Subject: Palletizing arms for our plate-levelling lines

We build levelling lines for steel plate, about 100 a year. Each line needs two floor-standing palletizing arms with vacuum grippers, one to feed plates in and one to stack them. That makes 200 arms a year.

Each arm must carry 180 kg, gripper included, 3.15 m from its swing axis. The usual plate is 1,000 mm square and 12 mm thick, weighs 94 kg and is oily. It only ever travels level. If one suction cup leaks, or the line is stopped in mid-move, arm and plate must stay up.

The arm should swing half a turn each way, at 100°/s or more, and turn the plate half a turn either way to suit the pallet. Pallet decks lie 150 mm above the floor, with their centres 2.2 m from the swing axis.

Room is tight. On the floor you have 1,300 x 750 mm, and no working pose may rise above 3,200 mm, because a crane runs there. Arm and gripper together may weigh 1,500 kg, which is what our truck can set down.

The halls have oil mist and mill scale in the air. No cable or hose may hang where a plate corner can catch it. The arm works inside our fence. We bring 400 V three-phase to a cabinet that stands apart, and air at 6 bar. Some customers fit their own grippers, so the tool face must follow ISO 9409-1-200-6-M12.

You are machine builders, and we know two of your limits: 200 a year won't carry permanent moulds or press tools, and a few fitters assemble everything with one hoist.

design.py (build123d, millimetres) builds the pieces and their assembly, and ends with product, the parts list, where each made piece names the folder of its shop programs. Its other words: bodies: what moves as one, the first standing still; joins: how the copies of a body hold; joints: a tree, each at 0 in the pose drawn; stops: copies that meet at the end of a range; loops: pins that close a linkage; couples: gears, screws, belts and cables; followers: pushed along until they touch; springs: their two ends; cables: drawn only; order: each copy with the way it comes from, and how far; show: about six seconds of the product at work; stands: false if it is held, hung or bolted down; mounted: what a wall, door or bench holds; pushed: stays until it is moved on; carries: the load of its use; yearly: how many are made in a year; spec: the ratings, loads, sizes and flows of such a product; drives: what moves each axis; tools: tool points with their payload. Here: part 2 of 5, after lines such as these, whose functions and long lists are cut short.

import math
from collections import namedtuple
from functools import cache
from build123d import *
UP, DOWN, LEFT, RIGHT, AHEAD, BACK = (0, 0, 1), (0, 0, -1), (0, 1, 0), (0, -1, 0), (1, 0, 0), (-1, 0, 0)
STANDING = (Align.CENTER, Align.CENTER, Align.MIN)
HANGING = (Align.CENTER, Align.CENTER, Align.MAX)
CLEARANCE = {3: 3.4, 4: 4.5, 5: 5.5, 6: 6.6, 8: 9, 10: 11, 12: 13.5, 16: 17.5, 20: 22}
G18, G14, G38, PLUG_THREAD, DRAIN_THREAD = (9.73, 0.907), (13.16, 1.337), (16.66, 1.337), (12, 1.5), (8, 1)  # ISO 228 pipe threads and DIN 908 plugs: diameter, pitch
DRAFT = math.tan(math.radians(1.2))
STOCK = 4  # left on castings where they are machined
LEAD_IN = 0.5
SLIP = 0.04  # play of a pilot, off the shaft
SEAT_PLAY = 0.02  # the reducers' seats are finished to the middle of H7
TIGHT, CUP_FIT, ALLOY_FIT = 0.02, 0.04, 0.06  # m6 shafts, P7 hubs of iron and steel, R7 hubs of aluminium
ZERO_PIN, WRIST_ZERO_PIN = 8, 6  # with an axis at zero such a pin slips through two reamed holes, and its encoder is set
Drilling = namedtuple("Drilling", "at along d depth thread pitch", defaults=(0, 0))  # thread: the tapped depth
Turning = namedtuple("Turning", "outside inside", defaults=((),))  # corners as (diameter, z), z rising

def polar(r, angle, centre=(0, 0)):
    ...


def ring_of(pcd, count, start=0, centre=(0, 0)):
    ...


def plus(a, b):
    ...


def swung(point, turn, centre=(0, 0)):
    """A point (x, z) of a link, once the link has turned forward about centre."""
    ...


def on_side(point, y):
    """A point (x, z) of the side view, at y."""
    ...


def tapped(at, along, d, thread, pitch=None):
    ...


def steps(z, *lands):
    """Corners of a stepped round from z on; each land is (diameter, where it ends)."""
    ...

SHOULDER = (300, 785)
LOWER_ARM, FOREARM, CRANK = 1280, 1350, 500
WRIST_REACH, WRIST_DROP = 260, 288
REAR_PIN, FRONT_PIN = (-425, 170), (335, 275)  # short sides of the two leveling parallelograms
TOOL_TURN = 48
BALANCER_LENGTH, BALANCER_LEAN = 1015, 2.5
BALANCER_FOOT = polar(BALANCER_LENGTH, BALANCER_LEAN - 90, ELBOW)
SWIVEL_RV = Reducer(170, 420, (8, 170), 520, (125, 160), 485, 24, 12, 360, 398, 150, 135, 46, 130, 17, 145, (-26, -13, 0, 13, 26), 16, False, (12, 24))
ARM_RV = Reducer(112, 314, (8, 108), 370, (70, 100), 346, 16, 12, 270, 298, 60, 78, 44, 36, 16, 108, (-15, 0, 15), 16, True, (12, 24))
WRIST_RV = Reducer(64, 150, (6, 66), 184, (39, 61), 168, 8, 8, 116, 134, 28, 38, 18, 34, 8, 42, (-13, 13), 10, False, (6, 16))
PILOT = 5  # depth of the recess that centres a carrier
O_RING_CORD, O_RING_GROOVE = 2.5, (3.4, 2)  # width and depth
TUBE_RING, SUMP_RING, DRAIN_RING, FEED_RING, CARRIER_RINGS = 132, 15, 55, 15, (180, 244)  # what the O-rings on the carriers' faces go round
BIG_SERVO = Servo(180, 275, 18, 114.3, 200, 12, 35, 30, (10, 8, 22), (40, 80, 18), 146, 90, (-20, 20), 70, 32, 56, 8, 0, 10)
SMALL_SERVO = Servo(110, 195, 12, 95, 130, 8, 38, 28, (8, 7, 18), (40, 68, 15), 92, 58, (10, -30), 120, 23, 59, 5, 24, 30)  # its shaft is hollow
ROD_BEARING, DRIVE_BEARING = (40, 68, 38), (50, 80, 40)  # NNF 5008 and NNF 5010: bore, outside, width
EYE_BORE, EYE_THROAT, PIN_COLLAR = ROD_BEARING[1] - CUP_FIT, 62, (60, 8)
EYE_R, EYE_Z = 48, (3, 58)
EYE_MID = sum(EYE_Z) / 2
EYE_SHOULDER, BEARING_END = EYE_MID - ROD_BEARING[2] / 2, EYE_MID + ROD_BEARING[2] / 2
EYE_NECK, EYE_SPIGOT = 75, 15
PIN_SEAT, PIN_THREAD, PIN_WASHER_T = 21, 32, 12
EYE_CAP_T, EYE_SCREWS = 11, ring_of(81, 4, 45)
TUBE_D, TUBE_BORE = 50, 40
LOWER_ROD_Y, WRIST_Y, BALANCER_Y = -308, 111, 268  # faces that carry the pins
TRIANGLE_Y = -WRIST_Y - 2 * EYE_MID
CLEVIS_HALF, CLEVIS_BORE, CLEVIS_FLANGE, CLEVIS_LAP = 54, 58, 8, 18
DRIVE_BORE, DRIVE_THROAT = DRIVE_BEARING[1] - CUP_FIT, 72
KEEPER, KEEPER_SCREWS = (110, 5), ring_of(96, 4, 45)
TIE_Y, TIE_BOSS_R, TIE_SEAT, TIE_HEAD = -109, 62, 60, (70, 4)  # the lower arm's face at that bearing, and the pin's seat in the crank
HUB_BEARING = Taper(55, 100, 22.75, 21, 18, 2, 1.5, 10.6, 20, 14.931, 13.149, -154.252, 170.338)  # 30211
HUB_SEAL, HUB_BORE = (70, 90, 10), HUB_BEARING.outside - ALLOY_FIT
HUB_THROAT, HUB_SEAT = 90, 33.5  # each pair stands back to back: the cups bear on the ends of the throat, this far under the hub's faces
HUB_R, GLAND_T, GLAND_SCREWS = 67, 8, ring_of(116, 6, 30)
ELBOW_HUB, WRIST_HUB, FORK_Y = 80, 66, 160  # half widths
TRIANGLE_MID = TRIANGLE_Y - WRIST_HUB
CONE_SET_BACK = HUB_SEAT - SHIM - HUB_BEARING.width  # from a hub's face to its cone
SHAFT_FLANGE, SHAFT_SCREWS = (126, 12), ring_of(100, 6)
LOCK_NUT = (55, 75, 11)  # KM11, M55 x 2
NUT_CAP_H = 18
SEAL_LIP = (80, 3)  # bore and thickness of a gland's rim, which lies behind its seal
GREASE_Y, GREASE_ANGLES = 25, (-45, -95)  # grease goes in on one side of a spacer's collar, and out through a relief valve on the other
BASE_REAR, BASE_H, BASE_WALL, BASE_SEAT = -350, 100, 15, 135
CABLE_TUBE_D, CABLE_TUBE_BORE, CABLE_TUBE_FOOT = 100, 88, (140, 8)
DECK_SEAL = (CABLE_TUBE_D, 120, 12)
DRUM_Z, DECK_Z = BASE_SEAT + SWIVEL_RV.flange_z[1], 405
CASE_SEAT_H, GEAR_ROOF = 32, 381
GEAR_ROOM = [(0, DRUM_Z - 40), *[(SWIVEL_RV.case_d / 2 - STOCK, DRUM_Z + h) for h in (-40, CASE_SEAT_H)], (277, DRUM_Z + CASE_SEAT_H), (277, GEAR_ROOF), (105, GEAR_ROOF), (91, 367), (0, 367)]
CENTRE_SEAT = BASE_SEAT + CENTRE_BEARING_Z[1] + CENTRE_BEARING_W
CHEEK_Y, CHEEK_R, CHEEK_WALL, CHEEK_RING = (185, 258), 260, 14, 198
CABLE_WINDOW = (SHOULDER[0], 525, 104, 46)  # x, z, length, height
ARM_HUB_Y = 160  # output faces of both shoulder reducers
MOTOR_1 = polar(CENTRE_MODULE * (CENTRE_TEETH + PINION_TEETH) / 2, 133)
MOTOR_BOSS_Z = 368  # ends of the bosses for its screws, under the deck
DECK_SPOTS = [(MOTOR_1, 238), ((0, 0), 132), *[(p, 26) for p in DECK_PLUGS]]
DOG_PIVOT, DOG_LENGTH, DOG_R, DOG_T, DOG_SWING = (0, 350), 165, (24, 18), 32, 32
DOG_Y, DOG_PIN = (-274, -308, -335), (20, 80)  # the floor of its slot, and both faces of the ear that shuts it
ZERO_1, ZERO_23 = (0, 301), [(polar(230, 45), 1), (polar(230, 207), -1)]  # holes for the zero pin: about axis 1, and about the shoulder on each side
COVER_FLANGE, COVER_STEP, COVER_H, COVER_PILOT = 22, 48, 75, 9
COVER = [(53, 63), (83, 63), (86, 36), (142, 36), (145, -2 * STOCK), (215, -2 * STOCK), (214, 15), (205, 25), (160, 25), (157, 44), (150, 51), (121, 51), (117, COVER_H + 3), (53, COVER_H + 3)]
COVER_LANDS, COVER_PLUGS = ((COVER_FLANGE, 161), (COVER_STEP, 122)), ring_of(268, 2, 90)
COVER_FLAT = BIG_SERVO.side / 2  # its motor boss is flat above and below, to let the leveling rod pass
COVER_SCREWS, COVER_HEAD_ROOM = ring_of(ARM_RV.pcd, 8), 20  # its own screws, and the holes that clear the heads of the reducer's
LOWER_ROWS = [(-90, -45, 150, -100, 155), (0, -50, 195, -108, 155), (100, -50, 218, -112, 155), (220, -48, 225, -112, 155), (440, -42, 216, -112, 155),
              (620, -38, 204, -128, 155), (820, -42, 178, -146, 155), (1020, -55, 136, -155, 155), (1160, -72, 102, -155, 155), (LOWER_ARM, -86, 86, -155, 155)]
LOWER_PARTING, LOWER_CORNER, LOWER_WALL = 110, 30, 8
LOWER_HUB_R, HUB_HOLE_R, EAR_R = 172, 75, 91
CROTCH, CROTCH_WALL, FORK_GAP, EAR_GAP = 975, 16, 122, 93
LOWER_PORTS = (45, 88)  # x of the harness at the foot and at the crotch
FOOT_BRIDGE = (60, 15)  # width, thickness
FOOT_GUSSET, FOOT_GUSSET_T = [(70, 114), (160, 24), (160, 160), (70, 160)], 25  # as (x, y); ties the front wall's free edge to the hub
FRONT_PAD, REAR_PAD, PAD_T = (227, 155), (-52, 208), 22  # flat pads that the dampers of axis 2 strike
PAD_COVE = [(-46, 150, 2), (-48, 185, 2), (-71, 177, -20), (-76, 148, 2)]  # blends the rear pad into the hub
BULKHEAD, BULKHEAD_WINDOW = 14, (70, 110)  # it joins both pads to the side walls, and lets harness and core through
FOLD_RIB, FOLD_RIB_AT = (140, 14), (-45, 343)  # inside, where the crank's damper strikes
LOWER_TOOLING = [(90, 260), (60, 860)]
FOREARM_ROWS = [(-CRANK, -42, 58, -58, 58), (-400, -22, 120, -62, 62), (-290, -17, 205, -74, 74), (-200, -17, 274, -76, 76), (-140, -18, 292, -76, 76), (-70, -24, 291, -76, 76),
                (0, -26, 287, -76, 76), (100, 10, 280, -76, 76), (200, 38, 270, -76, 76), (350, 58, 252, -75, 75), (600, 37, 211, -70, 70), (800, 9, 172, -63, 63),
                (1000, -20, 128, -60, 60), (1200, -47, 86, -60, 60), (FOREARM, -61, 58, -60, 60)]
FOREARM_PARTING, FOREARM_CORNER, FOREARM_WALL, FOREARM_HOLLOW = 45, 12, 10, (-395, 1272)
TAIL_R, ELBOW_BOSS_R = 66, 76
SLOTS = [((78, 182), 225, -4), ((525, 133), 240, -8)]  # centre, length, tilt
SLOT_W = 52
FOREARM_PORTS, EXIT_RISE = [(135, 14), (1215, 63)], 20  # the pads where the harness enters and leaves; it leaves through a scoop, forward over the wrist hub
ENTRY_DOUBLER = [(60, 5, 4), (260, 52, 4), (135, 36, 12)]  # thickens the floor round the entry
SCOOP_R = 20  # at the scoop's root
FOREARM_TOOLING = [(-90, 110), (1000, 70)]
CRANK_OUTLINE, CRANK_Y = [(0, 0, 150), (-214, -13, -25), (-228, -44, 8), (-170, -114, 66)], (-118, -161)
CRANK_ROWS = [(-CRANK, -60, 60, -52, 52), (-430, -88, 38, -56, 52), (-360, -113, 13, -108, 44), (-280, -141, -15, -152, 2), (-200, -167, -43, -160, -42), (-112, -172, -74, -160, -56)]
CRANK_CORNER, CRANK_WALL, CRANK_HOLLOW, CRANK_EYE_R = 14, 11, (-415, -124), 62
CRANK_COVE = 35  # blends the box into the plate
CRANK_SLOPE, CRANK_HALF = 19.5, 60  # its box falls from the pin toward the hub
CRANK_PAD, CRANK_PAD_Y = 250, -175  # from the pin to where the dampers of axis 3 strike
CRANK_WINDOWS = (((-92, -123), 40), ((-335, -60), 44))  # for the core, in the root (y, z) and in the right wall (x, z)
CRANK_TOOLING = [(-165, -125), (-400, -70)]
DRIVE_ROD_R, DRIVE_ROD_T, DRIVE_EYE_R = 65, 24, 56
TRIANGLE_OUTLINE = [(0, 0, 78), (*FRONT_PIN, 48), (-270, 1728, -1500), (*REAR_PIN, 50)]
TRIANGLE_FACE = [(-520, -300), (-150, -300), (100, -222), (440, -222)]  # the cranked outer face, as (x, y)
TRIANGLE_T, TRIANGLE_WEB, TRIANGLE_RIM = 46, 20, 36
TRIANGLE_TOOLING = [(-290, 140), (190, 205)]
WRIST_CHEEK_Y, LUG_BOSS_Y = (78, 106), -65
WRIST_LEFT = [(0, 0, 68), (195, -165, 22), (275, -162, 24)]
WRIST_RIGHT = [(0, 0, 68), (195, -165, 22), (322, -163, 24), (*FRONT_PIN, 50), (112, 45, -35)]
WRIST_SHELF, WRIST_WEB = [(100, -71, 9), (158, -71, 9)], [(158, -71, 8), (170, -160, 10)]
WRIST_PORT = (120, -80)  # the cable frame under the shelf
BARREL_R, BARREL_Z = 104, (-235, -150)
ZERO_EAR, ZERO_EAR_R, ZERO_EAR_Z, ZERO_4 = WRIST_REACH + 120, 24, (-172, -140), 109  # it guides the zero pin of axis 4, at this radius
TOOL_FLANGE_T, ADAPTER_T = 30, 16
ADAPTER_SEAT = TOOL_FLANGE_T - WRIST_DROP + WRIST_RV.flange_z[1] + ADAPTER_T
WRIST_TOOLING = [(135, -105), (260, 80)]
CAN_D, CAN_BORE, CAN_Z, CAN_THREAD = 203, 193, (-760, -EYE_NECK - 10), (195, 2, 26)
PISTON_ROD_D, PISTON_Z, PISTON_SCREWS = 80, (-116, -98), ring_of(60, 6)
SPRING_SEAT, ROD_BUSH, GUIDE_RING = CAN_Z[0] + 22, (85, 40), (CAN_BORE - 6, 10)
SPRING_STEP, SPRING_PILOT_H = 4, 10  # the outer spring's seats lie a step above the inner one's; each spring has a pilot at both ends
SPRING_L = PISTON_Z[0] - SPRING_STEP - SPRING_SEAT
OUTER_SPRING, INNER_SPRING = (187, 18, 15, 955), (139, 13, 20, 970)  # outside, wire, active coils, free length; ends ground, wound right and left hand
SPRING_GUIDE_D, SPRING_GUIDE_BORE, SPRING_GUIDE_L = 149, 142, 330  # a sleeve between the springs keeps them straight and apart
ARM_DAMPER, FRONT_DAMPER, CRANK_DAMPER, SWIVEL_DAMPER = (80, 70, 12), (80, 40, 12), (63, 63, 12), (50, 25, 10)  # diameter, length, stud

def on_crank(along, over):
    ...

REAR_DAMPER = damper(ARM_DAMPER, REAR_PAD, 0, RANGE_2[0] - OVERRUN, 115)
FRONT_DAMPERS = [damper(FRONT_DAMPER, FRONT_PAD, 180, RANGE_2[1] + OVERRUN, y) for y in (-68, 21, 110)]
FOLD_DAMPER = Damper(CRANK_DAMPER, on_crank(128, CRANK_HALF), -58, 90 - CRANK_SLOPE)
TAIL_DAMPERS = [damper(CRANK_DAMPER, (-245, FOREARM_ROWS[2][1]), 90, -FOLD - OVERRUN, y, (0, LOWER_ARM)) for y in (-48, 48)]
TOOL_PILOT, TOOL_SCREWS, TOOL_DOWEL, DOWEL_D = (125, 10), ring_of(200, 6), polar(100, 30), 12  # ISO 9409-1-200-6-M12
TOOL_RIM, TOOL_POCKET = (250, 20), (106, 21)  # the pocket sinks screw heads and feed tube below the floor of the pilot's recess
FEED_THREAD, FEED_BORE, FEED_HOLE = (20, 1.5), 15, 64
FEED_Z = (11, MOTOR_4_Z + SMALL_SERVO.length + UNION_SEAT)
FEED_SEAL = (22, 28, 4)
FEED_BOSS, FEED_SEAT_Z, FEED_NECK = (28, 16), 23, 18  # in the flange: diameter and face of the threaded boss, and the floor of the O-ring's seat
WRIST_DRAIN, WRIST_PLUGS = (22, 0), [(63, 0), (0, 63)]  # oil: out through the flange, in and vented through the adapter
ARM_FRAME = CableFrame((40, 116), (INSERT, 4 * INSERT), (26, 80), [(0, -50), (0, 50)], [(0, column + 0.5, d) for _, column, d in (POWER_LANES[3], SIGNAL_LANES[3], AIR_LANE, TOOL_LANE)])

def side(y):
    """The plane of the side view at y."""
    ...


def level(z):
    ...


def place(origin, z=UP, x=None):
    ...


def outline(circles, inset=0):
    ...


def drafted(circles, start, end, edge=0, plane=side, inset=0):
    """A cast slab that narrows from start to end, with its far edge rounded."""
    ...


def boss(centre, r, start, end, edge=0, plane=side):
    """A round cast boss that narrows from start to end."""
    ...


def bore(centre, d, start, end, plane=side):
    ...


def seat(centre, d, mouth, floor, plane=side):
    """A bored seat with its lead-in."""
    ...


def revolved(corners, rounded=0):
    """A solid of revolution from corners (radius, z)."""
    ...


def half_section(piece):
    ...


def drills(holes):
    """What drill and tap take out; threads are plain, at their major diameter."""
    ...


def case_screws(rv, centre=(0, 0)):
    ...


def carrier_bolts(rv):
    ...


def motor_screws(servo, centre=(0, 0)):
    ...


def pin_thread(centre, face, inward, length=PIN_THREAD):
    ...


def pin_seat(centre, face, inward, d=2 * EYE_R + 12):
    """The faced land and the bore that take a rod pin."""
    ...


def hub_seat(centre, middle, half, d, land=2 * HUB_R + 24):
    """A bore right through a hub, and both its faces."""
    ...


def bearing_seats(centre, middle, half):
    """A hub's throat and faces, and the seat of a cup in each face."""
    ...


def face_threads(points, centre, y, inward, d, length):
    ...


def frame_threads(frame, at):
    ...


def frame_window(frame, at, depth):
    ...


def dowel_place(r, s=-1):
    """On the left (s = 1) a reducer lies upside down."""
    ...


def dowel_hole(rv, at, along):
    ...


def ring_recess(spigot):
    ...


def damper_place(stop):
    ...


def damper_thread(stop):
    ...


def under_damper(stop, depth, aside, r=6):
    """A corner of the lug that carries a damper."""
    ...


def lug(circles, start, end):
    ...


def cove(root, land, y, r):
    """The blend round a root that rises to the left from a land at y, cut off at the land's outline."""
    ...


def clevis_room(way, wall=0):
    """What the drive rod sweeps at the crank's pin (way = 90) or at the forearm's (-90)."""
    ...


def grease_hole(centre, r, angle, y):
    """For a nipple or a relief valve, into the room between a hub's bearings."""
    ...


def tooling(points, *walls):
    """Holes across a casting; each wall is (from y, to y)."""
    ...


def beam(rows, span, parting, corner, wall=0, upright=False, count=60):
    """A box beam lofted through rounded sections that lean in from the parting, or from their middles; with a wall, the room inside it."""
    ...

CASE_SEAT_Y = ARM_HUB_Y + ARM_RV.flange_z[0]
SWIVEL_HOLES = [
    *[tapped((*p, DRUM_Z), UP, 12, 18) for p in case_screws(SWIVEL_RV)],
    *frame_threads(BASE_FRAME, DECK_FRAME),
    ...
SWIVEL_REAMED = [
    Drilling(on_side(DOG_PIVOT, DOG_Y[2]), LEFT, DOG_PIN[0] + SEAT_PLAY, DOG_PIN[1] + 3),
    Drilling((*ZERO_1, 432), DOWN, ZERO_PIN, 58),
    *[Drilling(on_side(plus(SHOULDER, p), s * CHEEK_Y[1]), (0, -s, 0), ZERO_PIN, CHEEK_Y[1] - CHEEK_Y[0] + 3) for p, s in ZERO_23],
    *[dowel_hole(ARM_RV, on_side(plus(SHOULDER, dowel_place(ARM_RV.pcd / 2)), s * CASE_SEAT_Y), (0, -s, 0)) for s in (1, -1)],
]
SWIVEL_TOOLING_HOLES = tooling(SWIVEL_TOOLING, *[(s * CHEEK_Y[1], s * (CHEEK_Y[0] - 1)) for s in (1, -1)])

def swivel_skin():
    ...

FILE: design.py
@cache
def swivel_rooms():
    """The gear room under the deck, and the openings in the cheeks"""
    with BuildPart() as gears:
        add(revolved(GEAR_ROOM, 6))
        add([bore(p, 30, MOTOR_BOSS_Z, DECK_Z, level) for p in motor_screws(BIG_SERVO, MOTOR_1)], mode=Mode.SUBTRACT)  # keeps the motor's screws out of the oil
        add([bore(DOG_PIVOT, 260, DOG_Y[0] + CHEEK_WALL, DOG_Y[1]), bore(DOG_PIVOT, 60, DOG_Y[0] + 38, DOG_Y[1])], mode=Mode.SUBTRACT)  # and the dog's slot and pin
        add([bore((0, 0), CABLE_TUBE_D + 6, 350, 440, level), bore((0, 0), SWIVEL_RV.bore - 2 * STOCK, 350, CENTRE_SEAT + 2, level), bore(MOTOR_1, BIG_SERVO.spigot - 2 * STOCK, 350, 440, level)])
    with BuildPart() as openings:
        for s in (1, -1):
            add(bore(SHOULDER, ARM_RV.case_d - 2 * STOCK, s * 170, s * 280))
            add(boss(SHOULDER, ARM_RV.flange_d / 2 - 2, s * (CASE_SEAT_Y + STOCK), s * 290))
            x, z, length, height = CABLE_WINDOW
            add(drafted([(x + way * (length - height) / 2, z, height / 2 + 2) for way in (-1, 1)], s * 170, s * 280))
    return gears.part, openings.part


def make_swivel_body():
    with BuildPart() as body:
        add(swivel_skin())
        for room in swivel_rooms():
            add(room, mode=Mode.SUBTRACT)
        add([bore((0, 0), SWIVEL_RV.flange_d + 12, DRUM_Z, DRUM_Z - 20, level), seat((0, 0), SWIVEL_RV.case_d + SEAT_PLAY, DRUM_Z, DRUM_Z + CASE_SEAT_H + STOCK, level), bore((0, 0), SWIVEL_RV.bore - CUP_FIT, 350, CENTRE_SEAT, level)], mode=Mode.SUBTRACT)
        for centre, d in DECK_SPOTS:
            add(bore(centre, d, DECK_Z, DECK_Z + 35, level), mode=Mode.SUBTRACT)
        add([seat(MOTOR_1, BIG_SERVO.spigot, DECK_Z, DECK_Z - 32, level), seat((0, 0), DECK_SEAL[1], DECK_Z, DECK_Z - DECK_SEAL[2] - 1, level)], mode=Mode.SUBTRACT)
        for s in (1, -1):
            add([bore(SHOULDER, ARM_RV.flange_d + 2, s * CASE_SEAT_Y, s * 270), seat(SHOULDER, ARM_RV.case_d + SEAT_PLAY, s * CASE_SEAT_Y, s * 180)], mode=Mode.SUBTRACT)
        add(pin_seat(plus(SHOULDER, REAR_PIN), LOWER_ROD_Y, 1) + pin_seat(BALANCER_FOOT, BALANCER_Y, -1), mode=Mode.SUBTRACT)
        add(drills(SWIVEL_HOLES + SWIVEL_REAMED + SWIVEL_TOOLING_HOLES), mode=Mode.SUBTRACT)
    return body.part


COVER_HOLES = [
    *[Drilling((*p, COVER_FLANGE), DOWN, COVER_HEAD_ROOM, COVER_FLANGE + 1) for p in case_screws(ARM_RV)],
    *[Drilling((*p, COVER_FLANGE), DOWN, CLEARANCE[8], COVER_FLANGE + 1) for p in COVER_SCREWS],
    *[tapped((*p, COVER_H), DOWN, 12, 24) for p in motor_screws(BIG_SERVO)],
    *[tapped((*p, COVER_STEP), DOWN, PLUG_THREAD[0], 16, PLUG_THREAD[1]) for p in COVER_PLUGS],
]


def cover_casting():
    with BuildPart() as cover:
        add(revolved(COVER, 2.5))
        for s in (1, -1):
            add(drafted([(s * x, s * y, 5) for x, y in ((-120, COVER_FLAT + 5), (120, COVER_FLAT + 5), (120, 140), (-120, 140))], COVER_H + STOCK, COVER[-3][1], plane=level), mode=Mode.SUBTRACT)
        split(bisect_by=level(-STOCK))
    return cover.part


def make_shoulder_cover():
    """It carries only the motor: the reducer is screwed to the cheek without it. Pilot and motor seat are cut in one set-up."""
    with BuildPart() as cover:
        add(cover_casting())
        split(bisect_by=Plane.XY)
        split(bisect_by=level(COVER_H), keep=Keep.BOTTOM)
        for z, inner in COVER_LANDS:
            with BuildSketch(level(z)):
                Circle(230)
                Circle(inner, mode=Mode.SUBTRACT)
            extrude(amount=10, mode=Mode.SUBTRACT)
        add([seat((0, 0), ARM_RV.case_d + SEAT_PLAY, 0, COVER_PILOT, level), seat((0, 0), BIG_SERVO.spigot, COVER_H, 30, level)], mode=Mode.SUBTRACT)
        add(drills(COVER_HOLES), mode=Mode.SUBTRACT)
    return cover.part


# ---- Lower arm ----
LOWER_FRAMES = [place((LOWER_PORTS[0], 0, LOWER_ROWS[0][0]), DOWN, BACK), place((LOWER_PORTS[1], 0, CROTCH))]
TIE_FLOOR = TIE_Y + DRIVE_BEARING[2]
TIE_BACK = TIE_FLOOR + 7  # inner face of the bearing's boss
LOWER_HOLES = [
    *face_threads(carrier_bolts(ARM_RV), (0, 0), ARM_HUB_Y, -1, 16, 32),
    *face_threads(SHAFT_SCREWS, (0, LOWER_ARM), FORK_Y, -1, 10, 21),
    *face_threads(KEEPER_SCREWS, (0, 0), TIE_Y, 1, 5, 14),
    *map(damper_thread, TAIL_DAMPERS),
    *[hole._replace(depth=CROTCH_WALL + 2) for at in LOWER_FRAMES for hole in frame_threads(ARM_FRAME, at)],  # drilled right through
]
LOWER_REAMED = [dowel_hole(ARM_RV, on_side(dowel_place(ARM_RV.bolt_r), ARM_HUB_Y), RIGHT), Drilling(on_side(ZERO_23[0][0], LOWER_ROWS[0][4]), RIGHT, ZERO_PIN, LOWER_WALL + 3)]
LOWER_TOOLING_HOLES = tooling(LOWER_TOOLING, (156, 135), (-156, -95))


def strike_pads():
    pads = []
    for face, toward, stops in ((FRONT_PAD, 0, FRONT_DAMPERS), (REAR_PAD, 180, [REAR_DAMPER])):
        r, pad = stops[0].size[0] / 2, stops[0]._replace(seat=face, angle=toward)
        corners = [under_damper(pad, *corner) for corner in ((0, -1), (0, 1), (PAD_T - 12, 1.4), (PAD_T - 12, -1.4))]
        pads.append(lug(corners, stops[0].y - r, stops[-1].y + r - 1))
    return pads


@cache
def lower_arm_skin():
    with BuildPart() as skin:
        add(beam(LOWER_ROWS, (LOWER_ROWS[0][0], LOWER_ARM), LOWER_PARTING, LOWER_CORNER, upright=True))
        add(boss((0, 0), LOWER_HUB_R, LOWER_PARTING - 1, ARM_HUB_Y + PILOT + STOCK, 10))
        add([boss((0, 0), TIE_BOSS_R + 4, LOWER_PARTING, TIE_Y - STOCK), *strike_pads()])
        add(lug(PAD_COVE, LOWER_PARTING - 1, REAR_DAMPER.y + ARM_DAMPER[0] / 2 - 1))
        add(boss((0, LOWER_ARM), EAR_R, LOWER_PARTING, FORK_Y + STOCK, 8) + boss((0, LOWER_ARM), EAR_R, LOWER_PARTING, -FORK_Y - STOCK, 8))
    return skin.part


@cache
def lower_arm_rooms():
    """The hollow, which is open at the foot, and the gap of the fork."""
    with BuildPart() as hollow:
        add(beam(LOWER_ROWS, (LOWER_ROWS[0][0] - 10, CROTCH - CROTCH_WALL), LOWER_PARTING, LOWER_CORNER, LOWER_WALL, True))
        add(bore((0, 0), 2 * (TIE_BOSS_R - LOWER_WALL + 1), TIE_FLOOR, LOWER_PARTING))
        add([bore((0, 0), 2 * ARM_RV.bolt_r + 50, LOWER_PARTING - 1, 200), bore((0, 0), 2 * TIE_BOSS_R, TIE_BACK, -200)], mode=Mode.SUBTRACT)
        add([boss((0, 0), HUB_HOLE_R, LOWER_PARTING + 25, 200), boss((0, 0), DRIVE_THROAT / 2 - STOCK, TIE_FLOOR + 10, TIE_Y - 40)])
        with Locations((LOWER_PORTS[0], 0, LOWER_ROWS[0][0])):
            Box(FOOT_BRIDGE[0], 2 * FORK_Y, FOOT_BRIDGE[1], align=STANDING, mode=Mode.SUBTRACT)
        with BuildSketch(level(LOWER_ROWS[0][0] + FOOT_BRIDGE[1])):
            Polygon(*FOOT_GUSSET, align=None)
        extrude(amount=-FOOT_GUSSET_T, mode=Mode.SUBTRACT)
        with Locations(on_side(FOLD_RIB_AT, 0)):
            Box(FOLD_RIB[0], 2 * FORK_Y, FOLD_RIB[1], mode=Mode.SUBTRACT)
        add([*strike_pads(), lug([(*p, BULKHEAD / 2) for p in (REAR_PAD, FRONT_PAD)], -FORK_Y, FORK_Y)], mode=Mode.SUBTRACT)
        with BuildSketch(level(FRONT_PAD[1])):
            with Locations((LOWER_PORTS[0] + 10, 0)):
                RectangleRounded(*BULKHEAD_WINDOW, 25)
        extrude(amount=REAR_PAD[1] - FRONT_PAD[1])
        add([frame_window(ARM_FRAME, at, 30) for at in LOWER_FRAMES])
    with BuildPart() as gap:
        with BuildSketch(Plane.YZ):
            with Locations((0, CROTCH + 300)):
                RectangleRounded(2 * FORK_GAP, 600, 60)
        extrude(amount=200, both=True)
        add([boss((0, LOWER_ARM), HUB_R, s * (FORK_GAP + 1), s * EAR_GAP, 5) for s in (1, -1)], mode=Mode.SUBTRACT)
        bar = [(-6, CROTCH - 6, 6), (58, CROTCH - 6, 6), *[under_damper(TAIL_DAMPERS[0], *corner) for corner in ((12, -1), (0, -1), (0, 1))]]
        add(lug(bar, -FORK_GAP - 1, FORK_GAP + 1), mode=Mode.SUBTRACT)
    return hollow.part, gap.part


def make_lower_arm():
    face = ARM_HUB_Y + PILOT
    with BuildPart() as arm:
        add(lower_arm_skin())
        for room in lower_arm_rooms():
            add(room, mode=Mode.SUBTRACT)
        add([bore((0, 0), 2 * LOWER_HUB_R + 10, face, face + 10), seat((0, 0), ARM_RV.carrier_d + SEAT_PLAY, face, ARM_HUB_Y)], mode=Mode.SUBTRACT)
        add(hub_seat((0, LOWER_ARM), 0, FORK_Y, HUB_SEAL[0], 2 * EAR_R + 10), mode=Mode.SUBTRACT)
        add([bore((0, 0), 2 * TIE_BOSS_R + 6, TIE_Y, TIE_Y - 2 * STOCK), seat((0, 0), DRIVE_BORE, TIE_Y, TIE_FLOOR), bore((0, 0), DRIVE_THROAT, TIE_Y, TIE_FLOOR + 8)], mode=Mode.SUBTRACT)
        add(drills(LOWER_HOLES + LOWER_REAMED + LOWER_TOOLING_HOLES), mode=Mode.SUBTRACT)
    return arm.part


# ---- Forearm ----
FOREARM_HUBS = [((0, 0), ELBOW_HUB, ELBOW_BOSS_R), ((FOREARM, 0), WRIST_HUB, HUB_R + 2)]
FOREARM_FRAMES = [place(on_side(FOREARM_PORTS[0], 0), DOWN, BACK), place(on_side(FOREARM_PORTS[1], 0), on_side(polar(1, EXIT_RISE), 0), on_side(polar(1, EXIT_RISE - 90), 0))]
FOREARM_NIPPLES, FOREARM_RELIEFS = ([grease_hole(centre, r - DRAFT * (FOREARM_PARTING - y), angle, y) for (centre, _, r), angle in zip(FOREARM_HUBS, GREASE_ANGLES)] for y in (GREASE_Y, -GREASE_Y))
CLEVIS_HOLES = face_threads(EYE_SCREWS, (-CRANK, 0), -CLEVIS_HALF, 1, 5, 14)
FOREARM_HOLES = [
    *[hole for at in FOREARM_FRAMES for hole in frame_threads(ARM_FRAME, at)],
    *[hole for centre, half, _ in FOREARM_HUBS for s in (1, -1) for hole in face_threads(GLAND_SCREWS, centre, s * half, -s, 5, 14)],
    *CLEVIS_HOLES,
    *FOREARM_NIPPLES,
    *FOREARM_RELIEFS,
]
FOREARM_TOOLING_HOLES = tooling(FOREARM_TOOLING, (78, 45), (-78, -45))


def exit_scoop(wall=0):
    half = ARM_FRAME.size[0] / 2 + 3
    corners = ((SCOOP_R, -half, SCOOP_R), (124, -half + 2, 4), (124, 2 * half, 4), (4, 2 * half, 4))
    return lug([(*swung((along, over), -EXIT_RISE, FOREARM_PORTS[1]), r + wall) for along, over, r in corners], -ELBOW_HUB, ELBOW_HUB)


@cache
def forearm_skin():
    with BuildPart() as skin:
        add(beam(FOREARM_ROWS, (-CRANK, FOREARM), FOREARM_PARTING, FOREARM_CORNER))
        for centre, half, r in FOREARM_HUBS:
            add(boss(centre, r, FOREARM_PARTING, half + STOCK) + boss(centre, r, FOREARM_PARTING, -half - STOCK))
        add([boss((-CRANK, 0), TAIL_R, FOREARM_PARTING, s * (CLEVIS_HALF + STOCK + 3), 3) for s in (1, -1)])
        add(exit_scoop(), mode=Mode.SUBTRACT)
        with Locations(*FOREARM_FRAMES):
            Box(ARM_FRAME.size[0] + 6, ARM_FRAME.size[1] + 1, 24, align=HANGING)
    return skin.part


def forearm_slots():
    outlines = [[(*polar(way * (length - SLOT_W) / 2, tilt, centre), SLOT_W / 2 + 1.5) for way in (-1, 1)] for centre, length, tilt in SLOTS]
    return [drafted(ends, FOREARM_PARTING, 105) + drafted(ends, FOREARM_PARTING, -105) for ends in outlines]


@cache
def forearm_room():
    with BuildPart() as room:
        add(beam(FOREARM_ROWS, FOREARM_HOLLOW, FOREARM_PARTING, FOREARM_CORNER, FOREARM_WALL))
        add([*clevis_room(-90, FOREARM_WALL), exit_scoop(FOREARM_WALL), lug(ENTRY_DOUBLER, -ELBOW_HUB, ELBOW_HUB)], mode=Mode.SUBTRACT)
        add(bore((0, 0), 2 * ELBOW_BOSS_R - 8, -100, 100), mode=Mode.SUBTRACT)
        add(forearm_slots())
        with Locations(*FOREARM_FRAMES):
            Box(ARM_FRAME.size[0] + 6, 2 * ELBOW_HUB, 19, align=HANGING, mode=Mode.SUBTRACT)
        add([frame_window(ARM_FRAME, at, 40) for at in FOREARM_FRAMES])
    return room.part


def make_forearm():
    with BuildPart() as arm:
        add(forearm_skin())
        add(forearm_room(), mode=Mode.SUBTRACT)
        add(clevis_room(-90), mode=Mode.SUBTRACT)
        for centre, half, _ in FOREARM_HUBS:
            add(bearing_seats(centre, 0, half), mode=Mode.SUBTRACT)
        add(hub_seat((-CRANK, 0), 0, CLEVIS_HALF, CLEVIS_BORE, 2 * EYE_R + 4), mode=Mode.SUBTRACT)
        add(drills(FOREARM_HOLES + FOREARM_TOOLING_HOLES), mode=Mode.SUBTRACT)
    return arm.part


# ---- Crank, drive rod and triangle ----
CRANK_HOLES = [*face_threads(carrier_bolts(ARM_RV), (0, 0), -ARM_HUB_Y, 1, 16, 28), *CLEVIS_HOLES, damper_thread(FOLD_DAMPER)]
CRANK_REAMED = [dowel_hole(ARM_RV, on_side(dowel_place(ARM_RV.bolt_r), -ARM_HUB_Y), LEFT), Drilling(on_side(ZERO_23[1][0], CRANK_Y[1]), LEFT, ZERO_PIN, 16)]

CRANK_TOOLING_HOLES = tooling(CRANK_TOOLING[:1], (CRANK_Y[1], -110), (-45, -70)) + tooling(CRANK_TOOLING[1:], (-80, -52), (52, 30))


@cache
def crank_skin():
    """A plate on the reducer, and a box that reaches under the lower arm to a clevis in the arm's middle plane."""
    pad = [(*on_crank(CRANK_PAD + 22 * a, (CRANK_HALF - 7) * b), 8) for a, b in ((-1, -1), (1, -1), (1, 1), (-1, 1))]
    (rear, _, top, *_), (knee, floor, *_), (front, low, high, *_) = CRANK_ROWS[-3:]
    root = [(rear, top - 7, 5), (knee, floor + 7, 5), (front - 5.5, low + 6.5, 5), (front - 5.5, high - 4.5, 5)]
    with BuildPart() as skin:
        add(beam(CRANK_ROWS, (-CRANK, CRANK_ROWS[-1][0]), None, CRANK_CORNER, count=24))
        add([drafted(CRANK_OUTLINE, *CRANK_Y, 5), cove(root, CRANK_OUTLINE, CRANK_Y[0], CRANK_COVE)])
        add(boss((0, 0), CRANK_OUTLINE[0][2] - 7, CRANK_Y[1] + 5, -ARM_HUB_Y - PILOT - STOCK))
        add([boss((-CRANK, 0), CRANK_EYE_R, 0, s * (CLEVIS_HALF + STOCK)) for s in (1, -1)])
        add(drafted(pad, CRANK_Y[0], CRANK_PAD_Y))
        with Locations(damper_place(FOLD_DAMPER)):
            Cylinder(CRANK_DAMPER[0] / 2, 12, align=HANGING)
    return skin.part


@cache
def crank_room():
    (root, root_d), (wall, wall_d) = CRANK_WINDOWS
    with BuildPart() as room:
        add(beam(CRANK_ROWS, CRANK_HOLLOW, None, CRANK_CORNER, CRANK_WALL, count=24))
        add([*clevis_room(90, CRANK_WALL), lug(CRANK_OUTLINE, *CRANK_Y)], mode=Mode.SUBTRACT)
        with Locations(damper_place(FOLD_DAMPER)):
            Cylinder(22, 34, align=HANGING, mode=Mode.SUBTRACT)
        with Locations(place((CRANK_HOLLOW[1] - 5, *root), AHEAD)):
            Cylinder(root_d / 2, 35, align=STANDING)
        add(bore(wall, wall_d, -80, -170))
    return room.part


def make_crank():
    face = -ARM_HUB_Y - PILOT
    with BuildPart() as crank:
        add(crank_skin())
        add(crank_room(), mode=Mode.SUBTRACT)
        add(clevis_room(90), mode=Mode.SUBTRACT)
        add([bore((0, 0), 300, face, face - 10), seat((0, 0), ARM_RV.carrier_d + SEAT_PLAY, face, -ARM_HUB_Y)], mode=Mode.SUBTRACT)
        add([bore((0, 0), TIE_HEAD[0] + 2, face, TIE_HEAD[1] + 1 - ARM_HUB_Y), seat((0, 0), TIE_SEAT, TIE_HEAD[1] + 1 - ARM_HUB_Y, CRANK_Y[0])], mode=Mode.SUBTRACT)
        add(hub_seat((-CRANK, 0), 0, CLEVIS_HALF, CLEVIS_BORE, 2 * CRANK_EYE_R + 4), mode=Mode.SUBTRACT)
        add(drills(CRANK_HOLES + CRANK_REAMED + CRANK_TOOLING_HOLES), mode=Mode.SUBTRACT)
    return crank.part


EYE_HALF = (EYE_Z[1] - EYE_Z[0]) / 2
DRIVE_ROD_EYES = [(0, 0), (0, LOWER_ARM)]
DRIVE_EYE_Y = (-DRIVE_BEARING[2] / 2, DRIVE_BEARING[2] / 2 + KEEPER[1])  # the keeper lies on the right, the shoulder on the left
DRIVE_ROD_HOLES = [hole for centre in DRIVE_ROD_EYES for hole in face_threads(KEEPER_SCREWS, centre, DRIVE_EYE_Y[0], 1, 5, 14)]


def drive_rod_skin():
    with BuildPart() as rod:
        for s, face in zip((-1, 1), DRIVE_EYE_Y):
            add(drafted([(*centre, DRIVE_ROD_R) for centre in DRIVE_ROD_EYES], 0, s * DRIVE_ROD_T / 2, 4))
            add([boss(centre, DRIVE_EYE_R, 0, face + s * STOCK) for centre in DRIVE_ROD_EYES])
        fillet(rod.edges().filter_by(lambda e: e.is_closed and abs(abs(e.center().Y) - DRIVE_ROD_T / 2) < 0.1), 4)
    return rod.part


def make_drive_rod():
    with BuildPart() as rod:
        add(drive_rod_skin())
        for centre in DRIVE_ROD_EYES:
            add([bore(centre, 2 * DRIVE_ROD_R, face, 2 * face) for face in DRIVE_EYE_Y], mode=Mode.SUBTRACT)
            add([bore(centre, DRIVE_THROAT, *DRIVE_EYE_Y), seat(centre, DRIVE_BORE, DRIVE_EYE_Y[0], -DRIVE_EYE_Y[0])], mode=Mode.SUBTRACT)
        add(drills(DRIVE_ROD_HOLES), mode=Mode.SUBTRACT)
    return rod.part


TRIANGLE_NIPPLE = grease_hole((0, 0), TRIANGLE_OUTLINE[0][2] - 0.5, -90, TRIANGLE_MID + 20)
TRIANGLE_RELIEF = grease_hole((0, 0), HUB_R + 1.2, -90, TRIANGLE_MID - GREASE_Y)
TRIANGLE_HOLES = [
    *[hole for s in (1, -1) for hole in face_threads(GLAND_SCREWS, (0, 0), TRIANGLE_MID + s * WRIST_HUB, -s, 5, 14)],
    pin_thread(REAR_PIN, LOWER_ROD_Y, 1, 38),
    pin_thread(FRONT_PIN, TRIANGLE_Y, -1, 34),
    TRIANGLE_NIPPLE,
    TRIANGLE_RELIEF,
]
TRIANGLE_TOOLING_HOLES = [hole for p, (_, y) in zip(TRIANGLE_TOOLING, TRIANGLE_FACE[1:3]) for hole in tooling([p], (y, y + TRIANGLE_WEB + 2))]
TRIANGLE_PARTING = TRIANGLE_FACE[-1][1] + TRIANGLE_T


def behind_triangle_face(depth):
    """All that lies more than depth inboard of the triangle's cranked face."""
    with BuildPart() as space:
        with BuildSketch():
            Polygon(*[(x, y + depth) for x, y in TRIANGLE_FACE], (TRIANGLE_FACE[-1][0], -100), (TRIANGLE_FACE[0][0], -100), align=None)
        extrude(amount=400, both=True)
    return space.part


@cache
def triangle_casting():
    with BuildPart() as dish:
        extrude(side(-150) * outline(TRIANGLE_OUTLINE, TRIANGLE_RIM), 160, dir=RIGHT)
        add(behind_triangle_face(TRIANGLE_WEB), mode=Mode.INTERSECT)
        add([bore((x, z), 2 * r - 8, -140, -320) for x, z, r in TRIANGLE_OUTLINE if r > 0], mode=Mode.SUBTRACT)
    with BuildPart() as link:
        add(drafted(TRIANGLE_OUTLINE, TRIANGLE_PARTING, -310))
        add(behind_triangle_face(0), mode=Mode.INTERSECT)
        add(behind_triangle_face(TRIANGLE_T), mode=Mode.SUBTRACT)
        add(dish.part, mode=Mode.SUBTRACT)
        add(boss((0, 0), HUB_R + 3, TRIANGLE_PARTING, TRIANGLE_MID - WRIST_HUB - STOCK))
        add([boss((0, 0), HUB_R, TRIANGLE_PARTING, TRIANGLE_Y + STOCK), boss(FRONT_PIN, 40, TRIANGLE_PARTING, TRIANGLE_Y + STOCK), boss(REAR_PIN, 44, -290, LOWER_ROD_Y - STOCK)])
        add(bore((0, 0), HUB_THROAT - 2 * STOCK, -150, -330), mode=Mode.SUBTRACT)
    return link.part


def make_triangle():
    with BuildPart() as link:
        add(triangle_casting())
        add(bearing_seats((0, 0), TRIANGLE_MID, WRIST_HUB), mode=Mode.SUBTRACT)
        add(pin_seat(REAR_PIN, LOWER_ROD_Y, 1) + pin_seat(FRONT_PIN, TRIANGLE_Y, -1), mode=Mode.SUBTRACT)
        add(drills(TRIANGLE_HOLES + TRIANGLE_TOOLING_HOLES), mode=Mode.SUBTRACT)
    return link.part


# ---- Wrist housing ----
WRIST_FRAME = place(on_side(WRIST_PORT, 0), DOWN, BACK)
WRIST_HOLES = [
    *frame_threads(ARM_FRAME, WRIST_FRAME),
    *face_threads(SHAFT_SCREWS, (0, 0), WRIST_Y, -1, 10, 21),
    *face_threads(GLAND_SCREWS, (0, 0), -WRIST_Y, 1, 5, 14),
    *[tapped((*p, ADAPTER_SEAT), UP, 8, 20) for p in case_screws(WRIST_RV, (WRIST_REACH, 0))],
    pin_thread(FRONT_PIN, -WRIST_Y, 1, 33),
]
WRIST_REAMED = [Drilling((WRIST_REACH + ZERO_4, 0, ZERO_EAR_Z[1]), DOWN, WRIST_ZERO_PIN, ZERO_EAR_Z[1] - ZERO_EAR_Z[0] + 3)]
WRIST_TOOLING_HOLES = tooling(WRIST_TOOLING, (-WRIST_CHEEK_Y[1], -76)) + tooling(WRIST_TOOLING[:1], (WRIST_CHEEK_Y[1], 76))


@cache
def wrist_casting():
    axis = (WRIST_REACH, 0)
    with BuildPart() as housing:
        with Locations(axis):
            add(revolved([(0, BARREL_Z[0] - STOCK), (BARREL_R - 2, BARREL_Z[0] - STOCK), (BARREL_R, BARREL_Z[1]), (0, BARREL_Z[1])], 3))
        add(bore((ZERO_EAR, 0), 2 * ZERO_EAR_R, *ZERO_EAR_Z, level))
        for s, cheek in ((1, WRIST_LEFT), (-1, WRIST_RIGHT)):
            add(drafted(cheek, s * WRIST_CHEEK_Y[0], s * WRIST_CHEEK_Y[1], 10))
            add(boss((0, 0), HUB_R - 1, s * (WRIST_CHEEK_Y[0] + 5), s * (WRIST_Y + STOCK)))
            add(drafted(WRIST_WEB, 0, s * (WRIST_CHEEK_Y[0] + 5)))
        add(lug(WRIST_SHELF, -WRIST_CHEEK_Y[0] - 5, WRIST_CHEEK_Y[0] + 5))
        add(frame_window(ARM_FRAME, WRIST_FRAME, 20), mode=Mode.SUBTRACT)
        add([boss(FRONT_PIN, 38, -90, -WRIST_Y - STOCK), boss(FRONT_PIN, 44, -90, LUG_BOSS_Y, 5)])
        add([bore(axis, WRIST_RV.case_d - 2 * STOCK, -260, BARREL_Z[1] + 1, level), bore(axis, WRIST_RV.flange_d - 6, -260, ADAPTER_SEAT - STOCK, level)], mode=Mode.SUBTRACT)
    return housing.part


def make_wrist_housing():
    axis = (WRIST_REACH, 0)
    with BuildPart() as housing:
        add(wrist_casting())
        split(bisect_by=level(BARREL_Z[0]))
        add([seat(axis, WRIST_RV.flange_d + 2, BARREL_Z[0], ADAPTER_SEAT, level), seat(axis, WRIST_RV.case_d, ADAPTER_SEAT, BARREL_Z[1] + 1, level)], mode=Mode.SUBTRACT)
        add(hub_seat((0, 0), 0, WRIST_Y, HUB_SEAL[0]) + pin_seat(FRONT_PIN, -WRIST_Y, 1), mode=Mode.SUBTRACT)
        add(drills(WRIST_HOLES + WRIST_REAMED + WRIST_TOOLING_HOLES), mode=Mode.SUBTRACT)
    return housing.part


# ---- Turned pieces of the pivots ----
PIN_D, SHAFT_D, SLEEVE_D, SLEEVE_BORE = ROD_BEARING[0] + TIGHT, HUB_BEARING.bore - SLIP / 4, HUB_SEAL[0] - SLIP, HUB_BEARING.bore + 0.1  # a shaft is h6: it slides in, and its nut clamps the cones
ELBOW_NUT_Y, WRIST_NUT_Y = TRIANGLE_MID - WRIST_HUB + CONE_SET_BACK, -WRIST_Y - 1
SHAFT_THREAD = (2, 17)  # pitch, length
SPACER_D, SPACER_END = 64, CONE_SET_BACK + HUB_BEARING.cone  # it bears on the cones' small ends, clear of their cages


def tube(d, bore_d, length):
    return Turning(steps(0, (d, length)), steps(0, (bore_d, length)))


def sunk_m16(top):
    """The seat of an ISO 10642 M16 head."""
    return [(17, top - 9.42), (35.84, top)]


def hub_spacer(half):
    """Its collar keeps it in line with the cones until the shaft comes."""
    middle = half - SPACER_END
    return Turning(steps(0, (SPACER_D, middle - 4), (HUB_THROAT - 0.5, middle + 4), (SPACER_D, 2 * middle)), steps(0, (SLEEVE_BORE, 2 * middle)))


def pivot_shaft(nut_y, hub, fork, *trunnion):
    end = nut_y - LOCK_NUT[2] - 2
    return Turning(steps(end, (LOCK_NUT[0], end + SHAFT_THREAD[1]), (SHAFT_D, hub - CONE_SET_BACK), (SLEEVE_D, fork), (SHAFT_FLANGE[0], fork + SHAFT_FLANGE[1]), *trunnion))


ROD_PIN = Turning(steps(1 - PIN_SEAT, (ROD_BEARING[0] - SLIP / 2, 0), PIN_COLLAR, (ROD_BEARING[0] + 8, EYE_SHOULDER), (PIN_D, BEARING_END)), steps(1 - PIN_SEAT, (17, BEARING_END)))
PIN_WASHER = Turning(steps(0, (ROD_BEARING[0] + 8, PIN_WASHER_T)), [(17, 0), *sunk_m16(PIN_WASHER_T)])
EYE_CAP = Turning(steps(BEARING_END - EYE_Z[1], (EYE_BORE - SLIP, 0), (2 * EYE_R, EYE_CAP_T)), [*steps(BEARING_END - EYE_Z[1], (60, 8)), *steps(8, (0, EYE_CAP_T))])
CLEVIS_EAR, JOURNAL_D = CLEVIS_HALF - DRIVE_BEARING[2] / 2, DRIVE_BEARING[0] - SLIP / 2
CLEVIS_PIN = Turning(steps(-CLEVIS_EAR - DRIVE_BEARING[2] - CLEVIS_LAP, (JOURNAL_D, -CLEVIS_EAR), (CLEVIS_BORE - SLIP / 2, 0), (2 * EYE_R, CLEVIS_FLANGE)))
CLEVIS_PIN_HOLES = [tapped((0, 0, CLEVIS_PIN.outside[0][1]), UP, 16, 33)]
CLEVIS_SLEEVE = Turning(steps(-CLEVIS_EAR, (CLEVIS_BORE - SLIP / 2, 0)), [*steps(-CLEVIS_EAR, (DRIVE_BEARING[0], CLEVIS_LAP + 2 - CLEVIS_EAR)), (17, CLEVIS_LAP + 2 - CLEVIS_EAR), *sunk_m16(0)])
BEARING_KEEPER = tube(KEEPER[0], DRIVE_THROAT, KEEPER[1])
SHOULDER_PIN = Turning(steps(1 - ARM_HUB_Y, (TIE_HEAD[0], TIE_HEAD[1] + 1 - ARM_HUB_Y), (TIE_SEAT + CUP_FIT, CRANK_Y[0]), (CLEVIS_BORE, TIE_Y - 2), (JOURNAL_D, TIE_FLOOR + 3)))  # it floats in its bearing
ELBOW_SHAFT = pivot_shaft(ELBOW_NUT_Y, ELBOW_HUB, FORK_Y, (76, BALANCER_Y))
WRIST_SHAFT = pivot_shaft(WRIST_NUT_Y, WRIST_HUB, WRIST_Y)
ELBOW_SLEEVE = tube(SLEEVE_D, SLEEVE_BORE, -TRIANGLE_Y - ELBOW_HUB + 2 * CONE_SET_BACK)
WRIST_SLEEVE = tube(SLEEVE_D, SLEEVE_BORE, -WRIST_NUT_Y - WRIST_HUB + CONE_SET_BACK)
ELBOW_SPACER, HUB_SPACER = hub_spacer(ELBOW_HUB), hub_spacer(WRIST_HUB)
CAP_D, TRIANGLE_CAP_T = 2 * HUB_R - 2, 12
HUB_GLAND = Turning(steps(-GLAND_T, (HUB_BORE - SLIP, 0), (CAP_D, GLAND_T)), steps(-GLAND_T, (HUB_SEAL[1], GLAND_T - SEAL_LIP[1]), (SEAL_LIP[0], GLAND_T)))
TRIANGLE_CAP = Turning(steps(-GLAND_T, (HUB_BORE - SLIP, 0), (CAP_D, TRIANGLE_CAP_T)), steps(-GLAND_T, (85, 6), (0, TRIANGLE_CAP_T)))
WRIST_CAP = Turning(steps(0, (CAP_D, GLAND_T), (96, NUT_CAP_H)), steps(0, (85, NUT_CAP_H - 3), (0, NUT_CAP_H)))
CABLE_TUBE = Turning(steps(BASE_SEAT - CABLE_TUBE_FOOT[1], (CABLE_TUBE_FOOT[0] - 2 * SLIP, BASE_SEAT - O_RING_GROOVE[1]), (TUBE_RING + 1, BASE_SEAT), (CABLE_TUBE_D, DECK_Z + 5)),
                     steps(BASE_SEAT - CABLE_TUBE_FOOT[1], (CABLE_TUBE_BORE, DECK_Z + 5)))
ADAPTER_H = ADAPTER_T + BARREL_Z[1] - ADAPTER_SEAT
MOTOR_ADAPTER = Turning(steps(0, (WRIST_RV.flange_d, ADAPTER_T), (WRIST_RV.case_d - 2 * SLIP, ADAPTER_H)), steps(0, (WRIST_RV.case_d, 6), (134, 15), (SMALL_SERVO.spigot, ADAPTER_H)))
TOOL_FLANGE = Turning(steps(0, TOOL_RIM, (146, TOOL_FLANGE_T + PILOT)),
                      steps(0, TOOL_PILOT, (TOOL_POCKET[0], FEED_BOSS[1]), (16, FEED_SEAT_Z), (FEED_SEAL[0], TOOL_FLANGE_T - O_RING_GROOVE[1]), (ring_recess(DRAIN_RING), TOOL_FLANGE_T), (WRIST_RV.carrier_d, TOOL_FLANGE_T + PILOT)))


def through(points, top, d, thickness):
    return [Drilling((*p, top), DOWN, d, thickness + 1) for p in points]


def grease_ways(spacer):
    return through(ring_of((SPACER_D + HUB_THROAT) / 2, 3), spacer.outside[3][1], 6, 8)


WRIST_SHAFT_HOLES = through(SHAFT_SCREWS, WRIST_Y + SHAFT_FLANGE[1], CLEARANCE[10], SHAFT_FLANGE[1])
ELBOW_SHAFT_HOLES = through(SHAFT_SCREWS, FORK_Y + SHAFT_FLANGE[1], CLEARANCE[10], SHAFT_FLANGE[1]) + [tapped((0, 0, BALANCER_Y - PIN_SEAT), DOWN, 16, PIN_THREAD)]
ELBOW_SHAFT = ELBOW_SHAFT._replace(inside=steps(ELBOW_SHAFT.outside[0][1], (0, BALANCER_Y - PIN_SEAT), (ROD_BEARING[0], BALANCER_Y)))
ADAPTER_HOLES = [
    *[Drilling((*p, 0), UP, CLEARANCE[8], ADAPTER_T + 1) for p in case_screws(WRIST_RV)],
    *[tapped((*p, ADAPTER_H), DOWN, 8, 17) for p in motor_screws(SMALL_SERVO)],
    *[Drilling((*p, ADAPTER_H), DOWN, DRAIN_THREAD[0], ADAPTER_H - 14, 11, DRAIN_THREAD[1]) for p in WRIST_PLUGS],
]
TOOL_FLANGE_HOLES = [
    *[tapped((*p, 0), UP, 12, TOOL_RIM[1] + 4) for p in TOOL_SCREWS],
    *[Drilling((*p, TOOL_POCKET[1]), UP, CLEARANCE[10], 10) for p in carrier_bolts(WRIST_RV)],
    tapped((*WRIST_DRAIN, TOOL_POCKET[1]), UP, DRAIN_THREAD[0], 11, DRAIN_THREAD[1]),
    tapped((0, 0, FEED_BOSS[1]), UP, FEED_THREAD[0], 11, FEED_THREAD[1]),
]
FLANGE_REAMED = [
    Drilling((*TOOL_DOWEL, 0), UP, DOWEL_D - TIGHT, TOOL_RIM[1] + 3),
    Drilling((*polar(ZERO_4, -TOOL_TURN), 0), UP, WRIST_ZERO_PIN, TOOL_RIM[1] + 3),
    dowel_hole(WRIST_RV, (*dowel_place(WRIST_RV.bolt_r), TOOL_FLANGE_T), DOWN),
]


def turned(piece, holes=(), sunk=(), top=0, screw=5):
    """A lathe piece with its drilled holes; sunk: countersunk holes from the face at top."""
    with BuildPart() as part:
        revolve(half_section(piece), Axis.Z)
        if holes:
            add(drills(holes), mode=Mode.SUBTRACT)
        if sunk:
            with Locations(*[(*p, top) for p in sunk]):
                CounterSinkHole(CLEARANCE[screw] / 2, 1.12 * screw, counter_sink_angle=90)
    return part.part


def make_clevis_pin():
    return turned(CLEVIS_PIN, CLEVIS_PIN_HOLES, EYE_SCREWS, CLEVIS_FLANGE)


def make_clevis_sleeve():
    return turned(CLEVIS_SLEEVE)


def make_bearing_keeper():
    return turned(BEARING_KEEPER, sunk=KEEPER_SCREWS, top=KEEPER[1])


def make_shoulder_pin():
    return turned(SHOULDER_PIN)


def make_rod_pin():
    return turned(ROD_PIN)


def make_pin_washer():
    return turned(PIN_WASHER)


def make_eye_cap():
    return turned(EYE_CAP, sunk=EYE_SCREWS, top=EYE_CAP_T)


def make_elbow_shaft():
    return turned(ELBOW_SHAFT, ELBOW_SHAFT_HOLES)


def make_wrist_shaft():
    return turned(WRIST_SHAFT, WRIST_SHAFT_HOLES)


def make_elbow_sleeve():
    return turned(ELBOW_SLEEVE)


def make_wrist_sleeve():
    return turned(WRIST_SLEEVE)


def make_elbow_spacer():
    return turned(ELBOW_SPACER, grease_ways(ELBOW_SPACER))


def make_hub_spacer():
    return turned(HUB_SPACER, grease_ways(HUB_SPACER))


def make_hub_gland():
    return turned(HUB_GLAND, sunk=GLAND_SCREWS, top=GLAND_T)


def make_triangle_cap():
    return turned(TRIANGLE_CAP, sunk=GLAND_SCREWS, top=TRIANGLE_CAP_T)


def make_wrist_cap():
    return turned(WRIST_CAP, sunk=GLAND_SCREWS, top=GLAND_T)


def make_cable_tube():
    return turned(CABLE_TUBE)


def make_motor_adapter():
    return turned(MOTOR_ADAPTER, ADAPTER_HOLES)


def make_tool_flange():
    with BuildPart() as flange:
        add(turned(TOOL_FLANGE, TOOL_FLANGE_HOLES + FLANGE_REAMED))
        add(sleeve(TOOL_POCKET[0], FEED_BOSS[0], TOOL_POCKET[1]), mode=Mode.SUBTRACT)
    return flange.part


FEED_D = FEED_SEAL[0] - SLIP
FEED_TUBE = Turning(steps(FEED_Z[0], (FEED_THREAD[0], FEED_SEAT_Z), (FEED_NECK, FEED_SEAT_Z + O_RING_GROOVE[0]), (FEED_D, FEED_Z[1] - 17)) + steps(FEED_Z[1] - 16, (FEED_THREAD[0], FEED_Z[1])),
                    steps(FEED_Z[0], (FEED_BORE, FEED_Z[1])))  # the seals go on over the chamfer at its top
FEED_THREADS = [(FEED_Z[0], FEED_SEAT_Z + 1), (FEED_Z[1], FEED_Z[1] - 13.5)]


def make_feed_tube():
    return turned(FEED_TUBE)


# ---- Leveling rods ----
EYE_HOLES = [tapped((*p, EYE_Z[1]), DOWN, 5, 12) for p in EYE_SCREWS]
EYE_SPIGOT_D = TUBE_BORE - 0.4


def eye_casting():
    with BuildPart() as eye:
        add([boss((0, 0), EYE_R + 0.6, EYE_MID, EYE_MID + s * (EYE_HALF + STOCK), plane=level) for s in (1, -1)])
        with Locations(place((0, 0, EYE_MID), AHEAD)):
            add(revolved([(0, 0), (TUBE_D / 2, 0), (TUBE_D / 2, EYE_NECK + EYE_SPIGOT + STOCK / 2), (0, EYE_NECK + EYE_SPIGOT + STOCK)]))
    return eye.part


def make_rod_eye():
    with BuildPart() as eye:
        add(eye_casting())
        with Locations((0, 0, EYE_MID)):
            Box(2 * (EYE_NECK + EYE_SPIGOT), 3 * EYE_R, 2 * EYE_HALF, mode=Mode.INTERSECT)
        with Locations(place((EYE_NECK, 0, EYE_MID), AHEAD)):
            add(sleeve(TUBE_D + 2, EYE_SPIGOT_D, EYE_SPIGOT), mode=Mode.SUBTRACT)
        chamfer(eye.faces().sort_by(Axis.X)[-1].edges(), LEAD_IN)
        add([seat((0, 0), EYE_THROAT, EYE_Z[0], EYE_MID, level), seat((0, 0), EYE_BORE, EYE_Z[1], EYE_SHOULDER, level)], mode=Mode.SUBTRACT)
        add(drills(EYE_HOLES), mode=Mode.SUBTRACT)
    return eye.part


def sleeve(d, bore_d, length):
    with BuildPart() as part:
        with BuildSketch():
            Circle(d / 2)
            Circle(bore_d / 2, mode=Mode.SUBTRACT)
        extrude(amount=length)
    return part.part


def make_lower_rod_tube():
    return sleeve(TUBE_D, TUBE_BORE, LOWER_ARM - 2 * EYE_NECK)


def make_upper_rod_tube():
    return sleeve(TUBE_D, TUBE_BORE, FOREARM - 2 * EYE_NECK)


# ---- Balancer ----
SPRING_PILOT = INNER_SPRING[0] - 2 * INNER_SPRING[1] - 2
GLAND_FACE, CAN_RELIEF, RING_Z, ROD_END = CAN_Z[0] - 10, CAN_THREAD[0] - 4, PISTON_Z[0] + 4, PISTON_Z[0] - SPRING_STEP - SPRING_PILOT_H
CAN = Turning(steps(CAN_Z[0], (CAN_D, CAN_Z[1])), steps(CAN_Z[0], (CAN_THREAD[0], CAN_Z[0] + CAN_THREAD[2]), (CAN_BORE, CAN_Z[1])))
CAN_HEAD = Turning(steps(CAN_Z[1] - 6, (CAN_BORE - 0.5, CAN_Z[1]), (CAN_D, -EYE_NECK)), steps(CAN_Z[1] - 6, (TUBE_BORE, -EYE_NECK)))
JACK_HOLES = ring_of(140, 2, 90)  # screws put in here take up the springs, so that the balancer's pins come out unloaded
CAN_HEAD_HOLES = [tapped((*p, -EYE_NECK), DOWN, PLUG_THREAD[0], 20, PLUG_THREAD[1]) for p in JACK_HOLES]
CAN_GLAND = Turning(steps(GLAND_FACE, (CAN_D, CAN_Z[0]), (CAN_RELIEF, CAN_Z[0] + 5), (CAN_THREAD[0], SPRING_SEAT), (SPRING_PILOT, SPRING_SEAT + SPRING_PILOT_H)),
                    steps(GLAND_FACE, (ROD_BUSH[0], SPRING_SEAT + SPRING_PILOT_H)))
CAN_GLAND_HOLES = [Drilling((*p, GLAND_FACE), UP, 10, 12) for p in ring_of(150, 2)] + [Drilling((0, 48.5, GLAND_FACE), UP, 5, SPRING_SEAT + SPRING_PILOT_H - GLAND_FACE + 1)]  # pin spanner, vent
PISTON = Turning(steps(ROD_END - 8, (EYE_SPIGOT_D, ROD_END), (SPRING_PILOT, PISTON_Z[0] - SPRING_STEP), (SPRING_GUIDE_D, PISTON_Z[0]),
                       (CAN_BORE - 2, RING_Z), (GUIDE_RING[0], RING_Z + GUIDE_RING[1]), (CAN_BORE - 2, PISTON_Z[1])))
PISTON_VENTS = through(ring_of(96, 6, 30), PISTON_Z[1], 8, PISTON_Z[1] - ROD_END)  # the air in the can passes from one side of the piston to the other
UNDER_CHROME = PISTON_ROD_D - 0.1
PISTON_ROD = Turning(steps(EYE_NECK - BALANCER_LENGTH, (UNDER_CHROME, ROD_END)), steps(EYE_NECK - BALANCER_LENGTH, (TUBE_BORE, ROD_END)))
PISTON_ROD_HOLES = [tapped((*p, ROD_END), DOWN, 10, 22) for p in PISTON_SCREWS]
SPRING_GUIDE = Turning(steps(0, (CAN_BORE - 1, SPRING_STEP), (SPRING_GUIDE_D, SPRING_GUIDE_L - 10)) + [(SPRING_GUIDE_D - 2, SPRING_GUIDE_L)],
                       steps(0, (SPRING_GUIDE_BORE, SPRING_GUIDE_L - 10)) + [(SPRING_GUIDE_BORE + 3, SPRING_GUIDE_L)])


def make_balancer_can():
    return turned(CAN)


def make_balancer_head():
    return turned(CAN_HEAD, CAN_HEAD_HOLES)


def make_balancer_gland():
    return turned(CAN_GLAND, CAN_GLAND_HOLES)


def make_piston():
    return turned(PISTON, PISTON_VENTS, sunk=PISTON_SCREWS, top=PISTON_Z[1], screw=10)


def make_piston_rod():
    return turned(PISTON_ROD, PISTON_ROD_HOLES)


def make_spring_guide():
    """The outer spring stands on its flange; its free end is tapered for the coils that slide onto it."""
    return turned(SPRING_GUIDE)


def make_guide_ring():
    with BuildPart() as half:
        add(sleeve(CAN_BORE - 0.3, *GUIDE_RING))
        split(bisect_by=Plane.YZ.offset(1))
    return half.part


def coil(spring, length):
    return sleeve(spring[0], spring[0] - 2 * spring[1], length)


def make_outer_spring():
    return coil(OUTER_SPRING, SPRING_L)
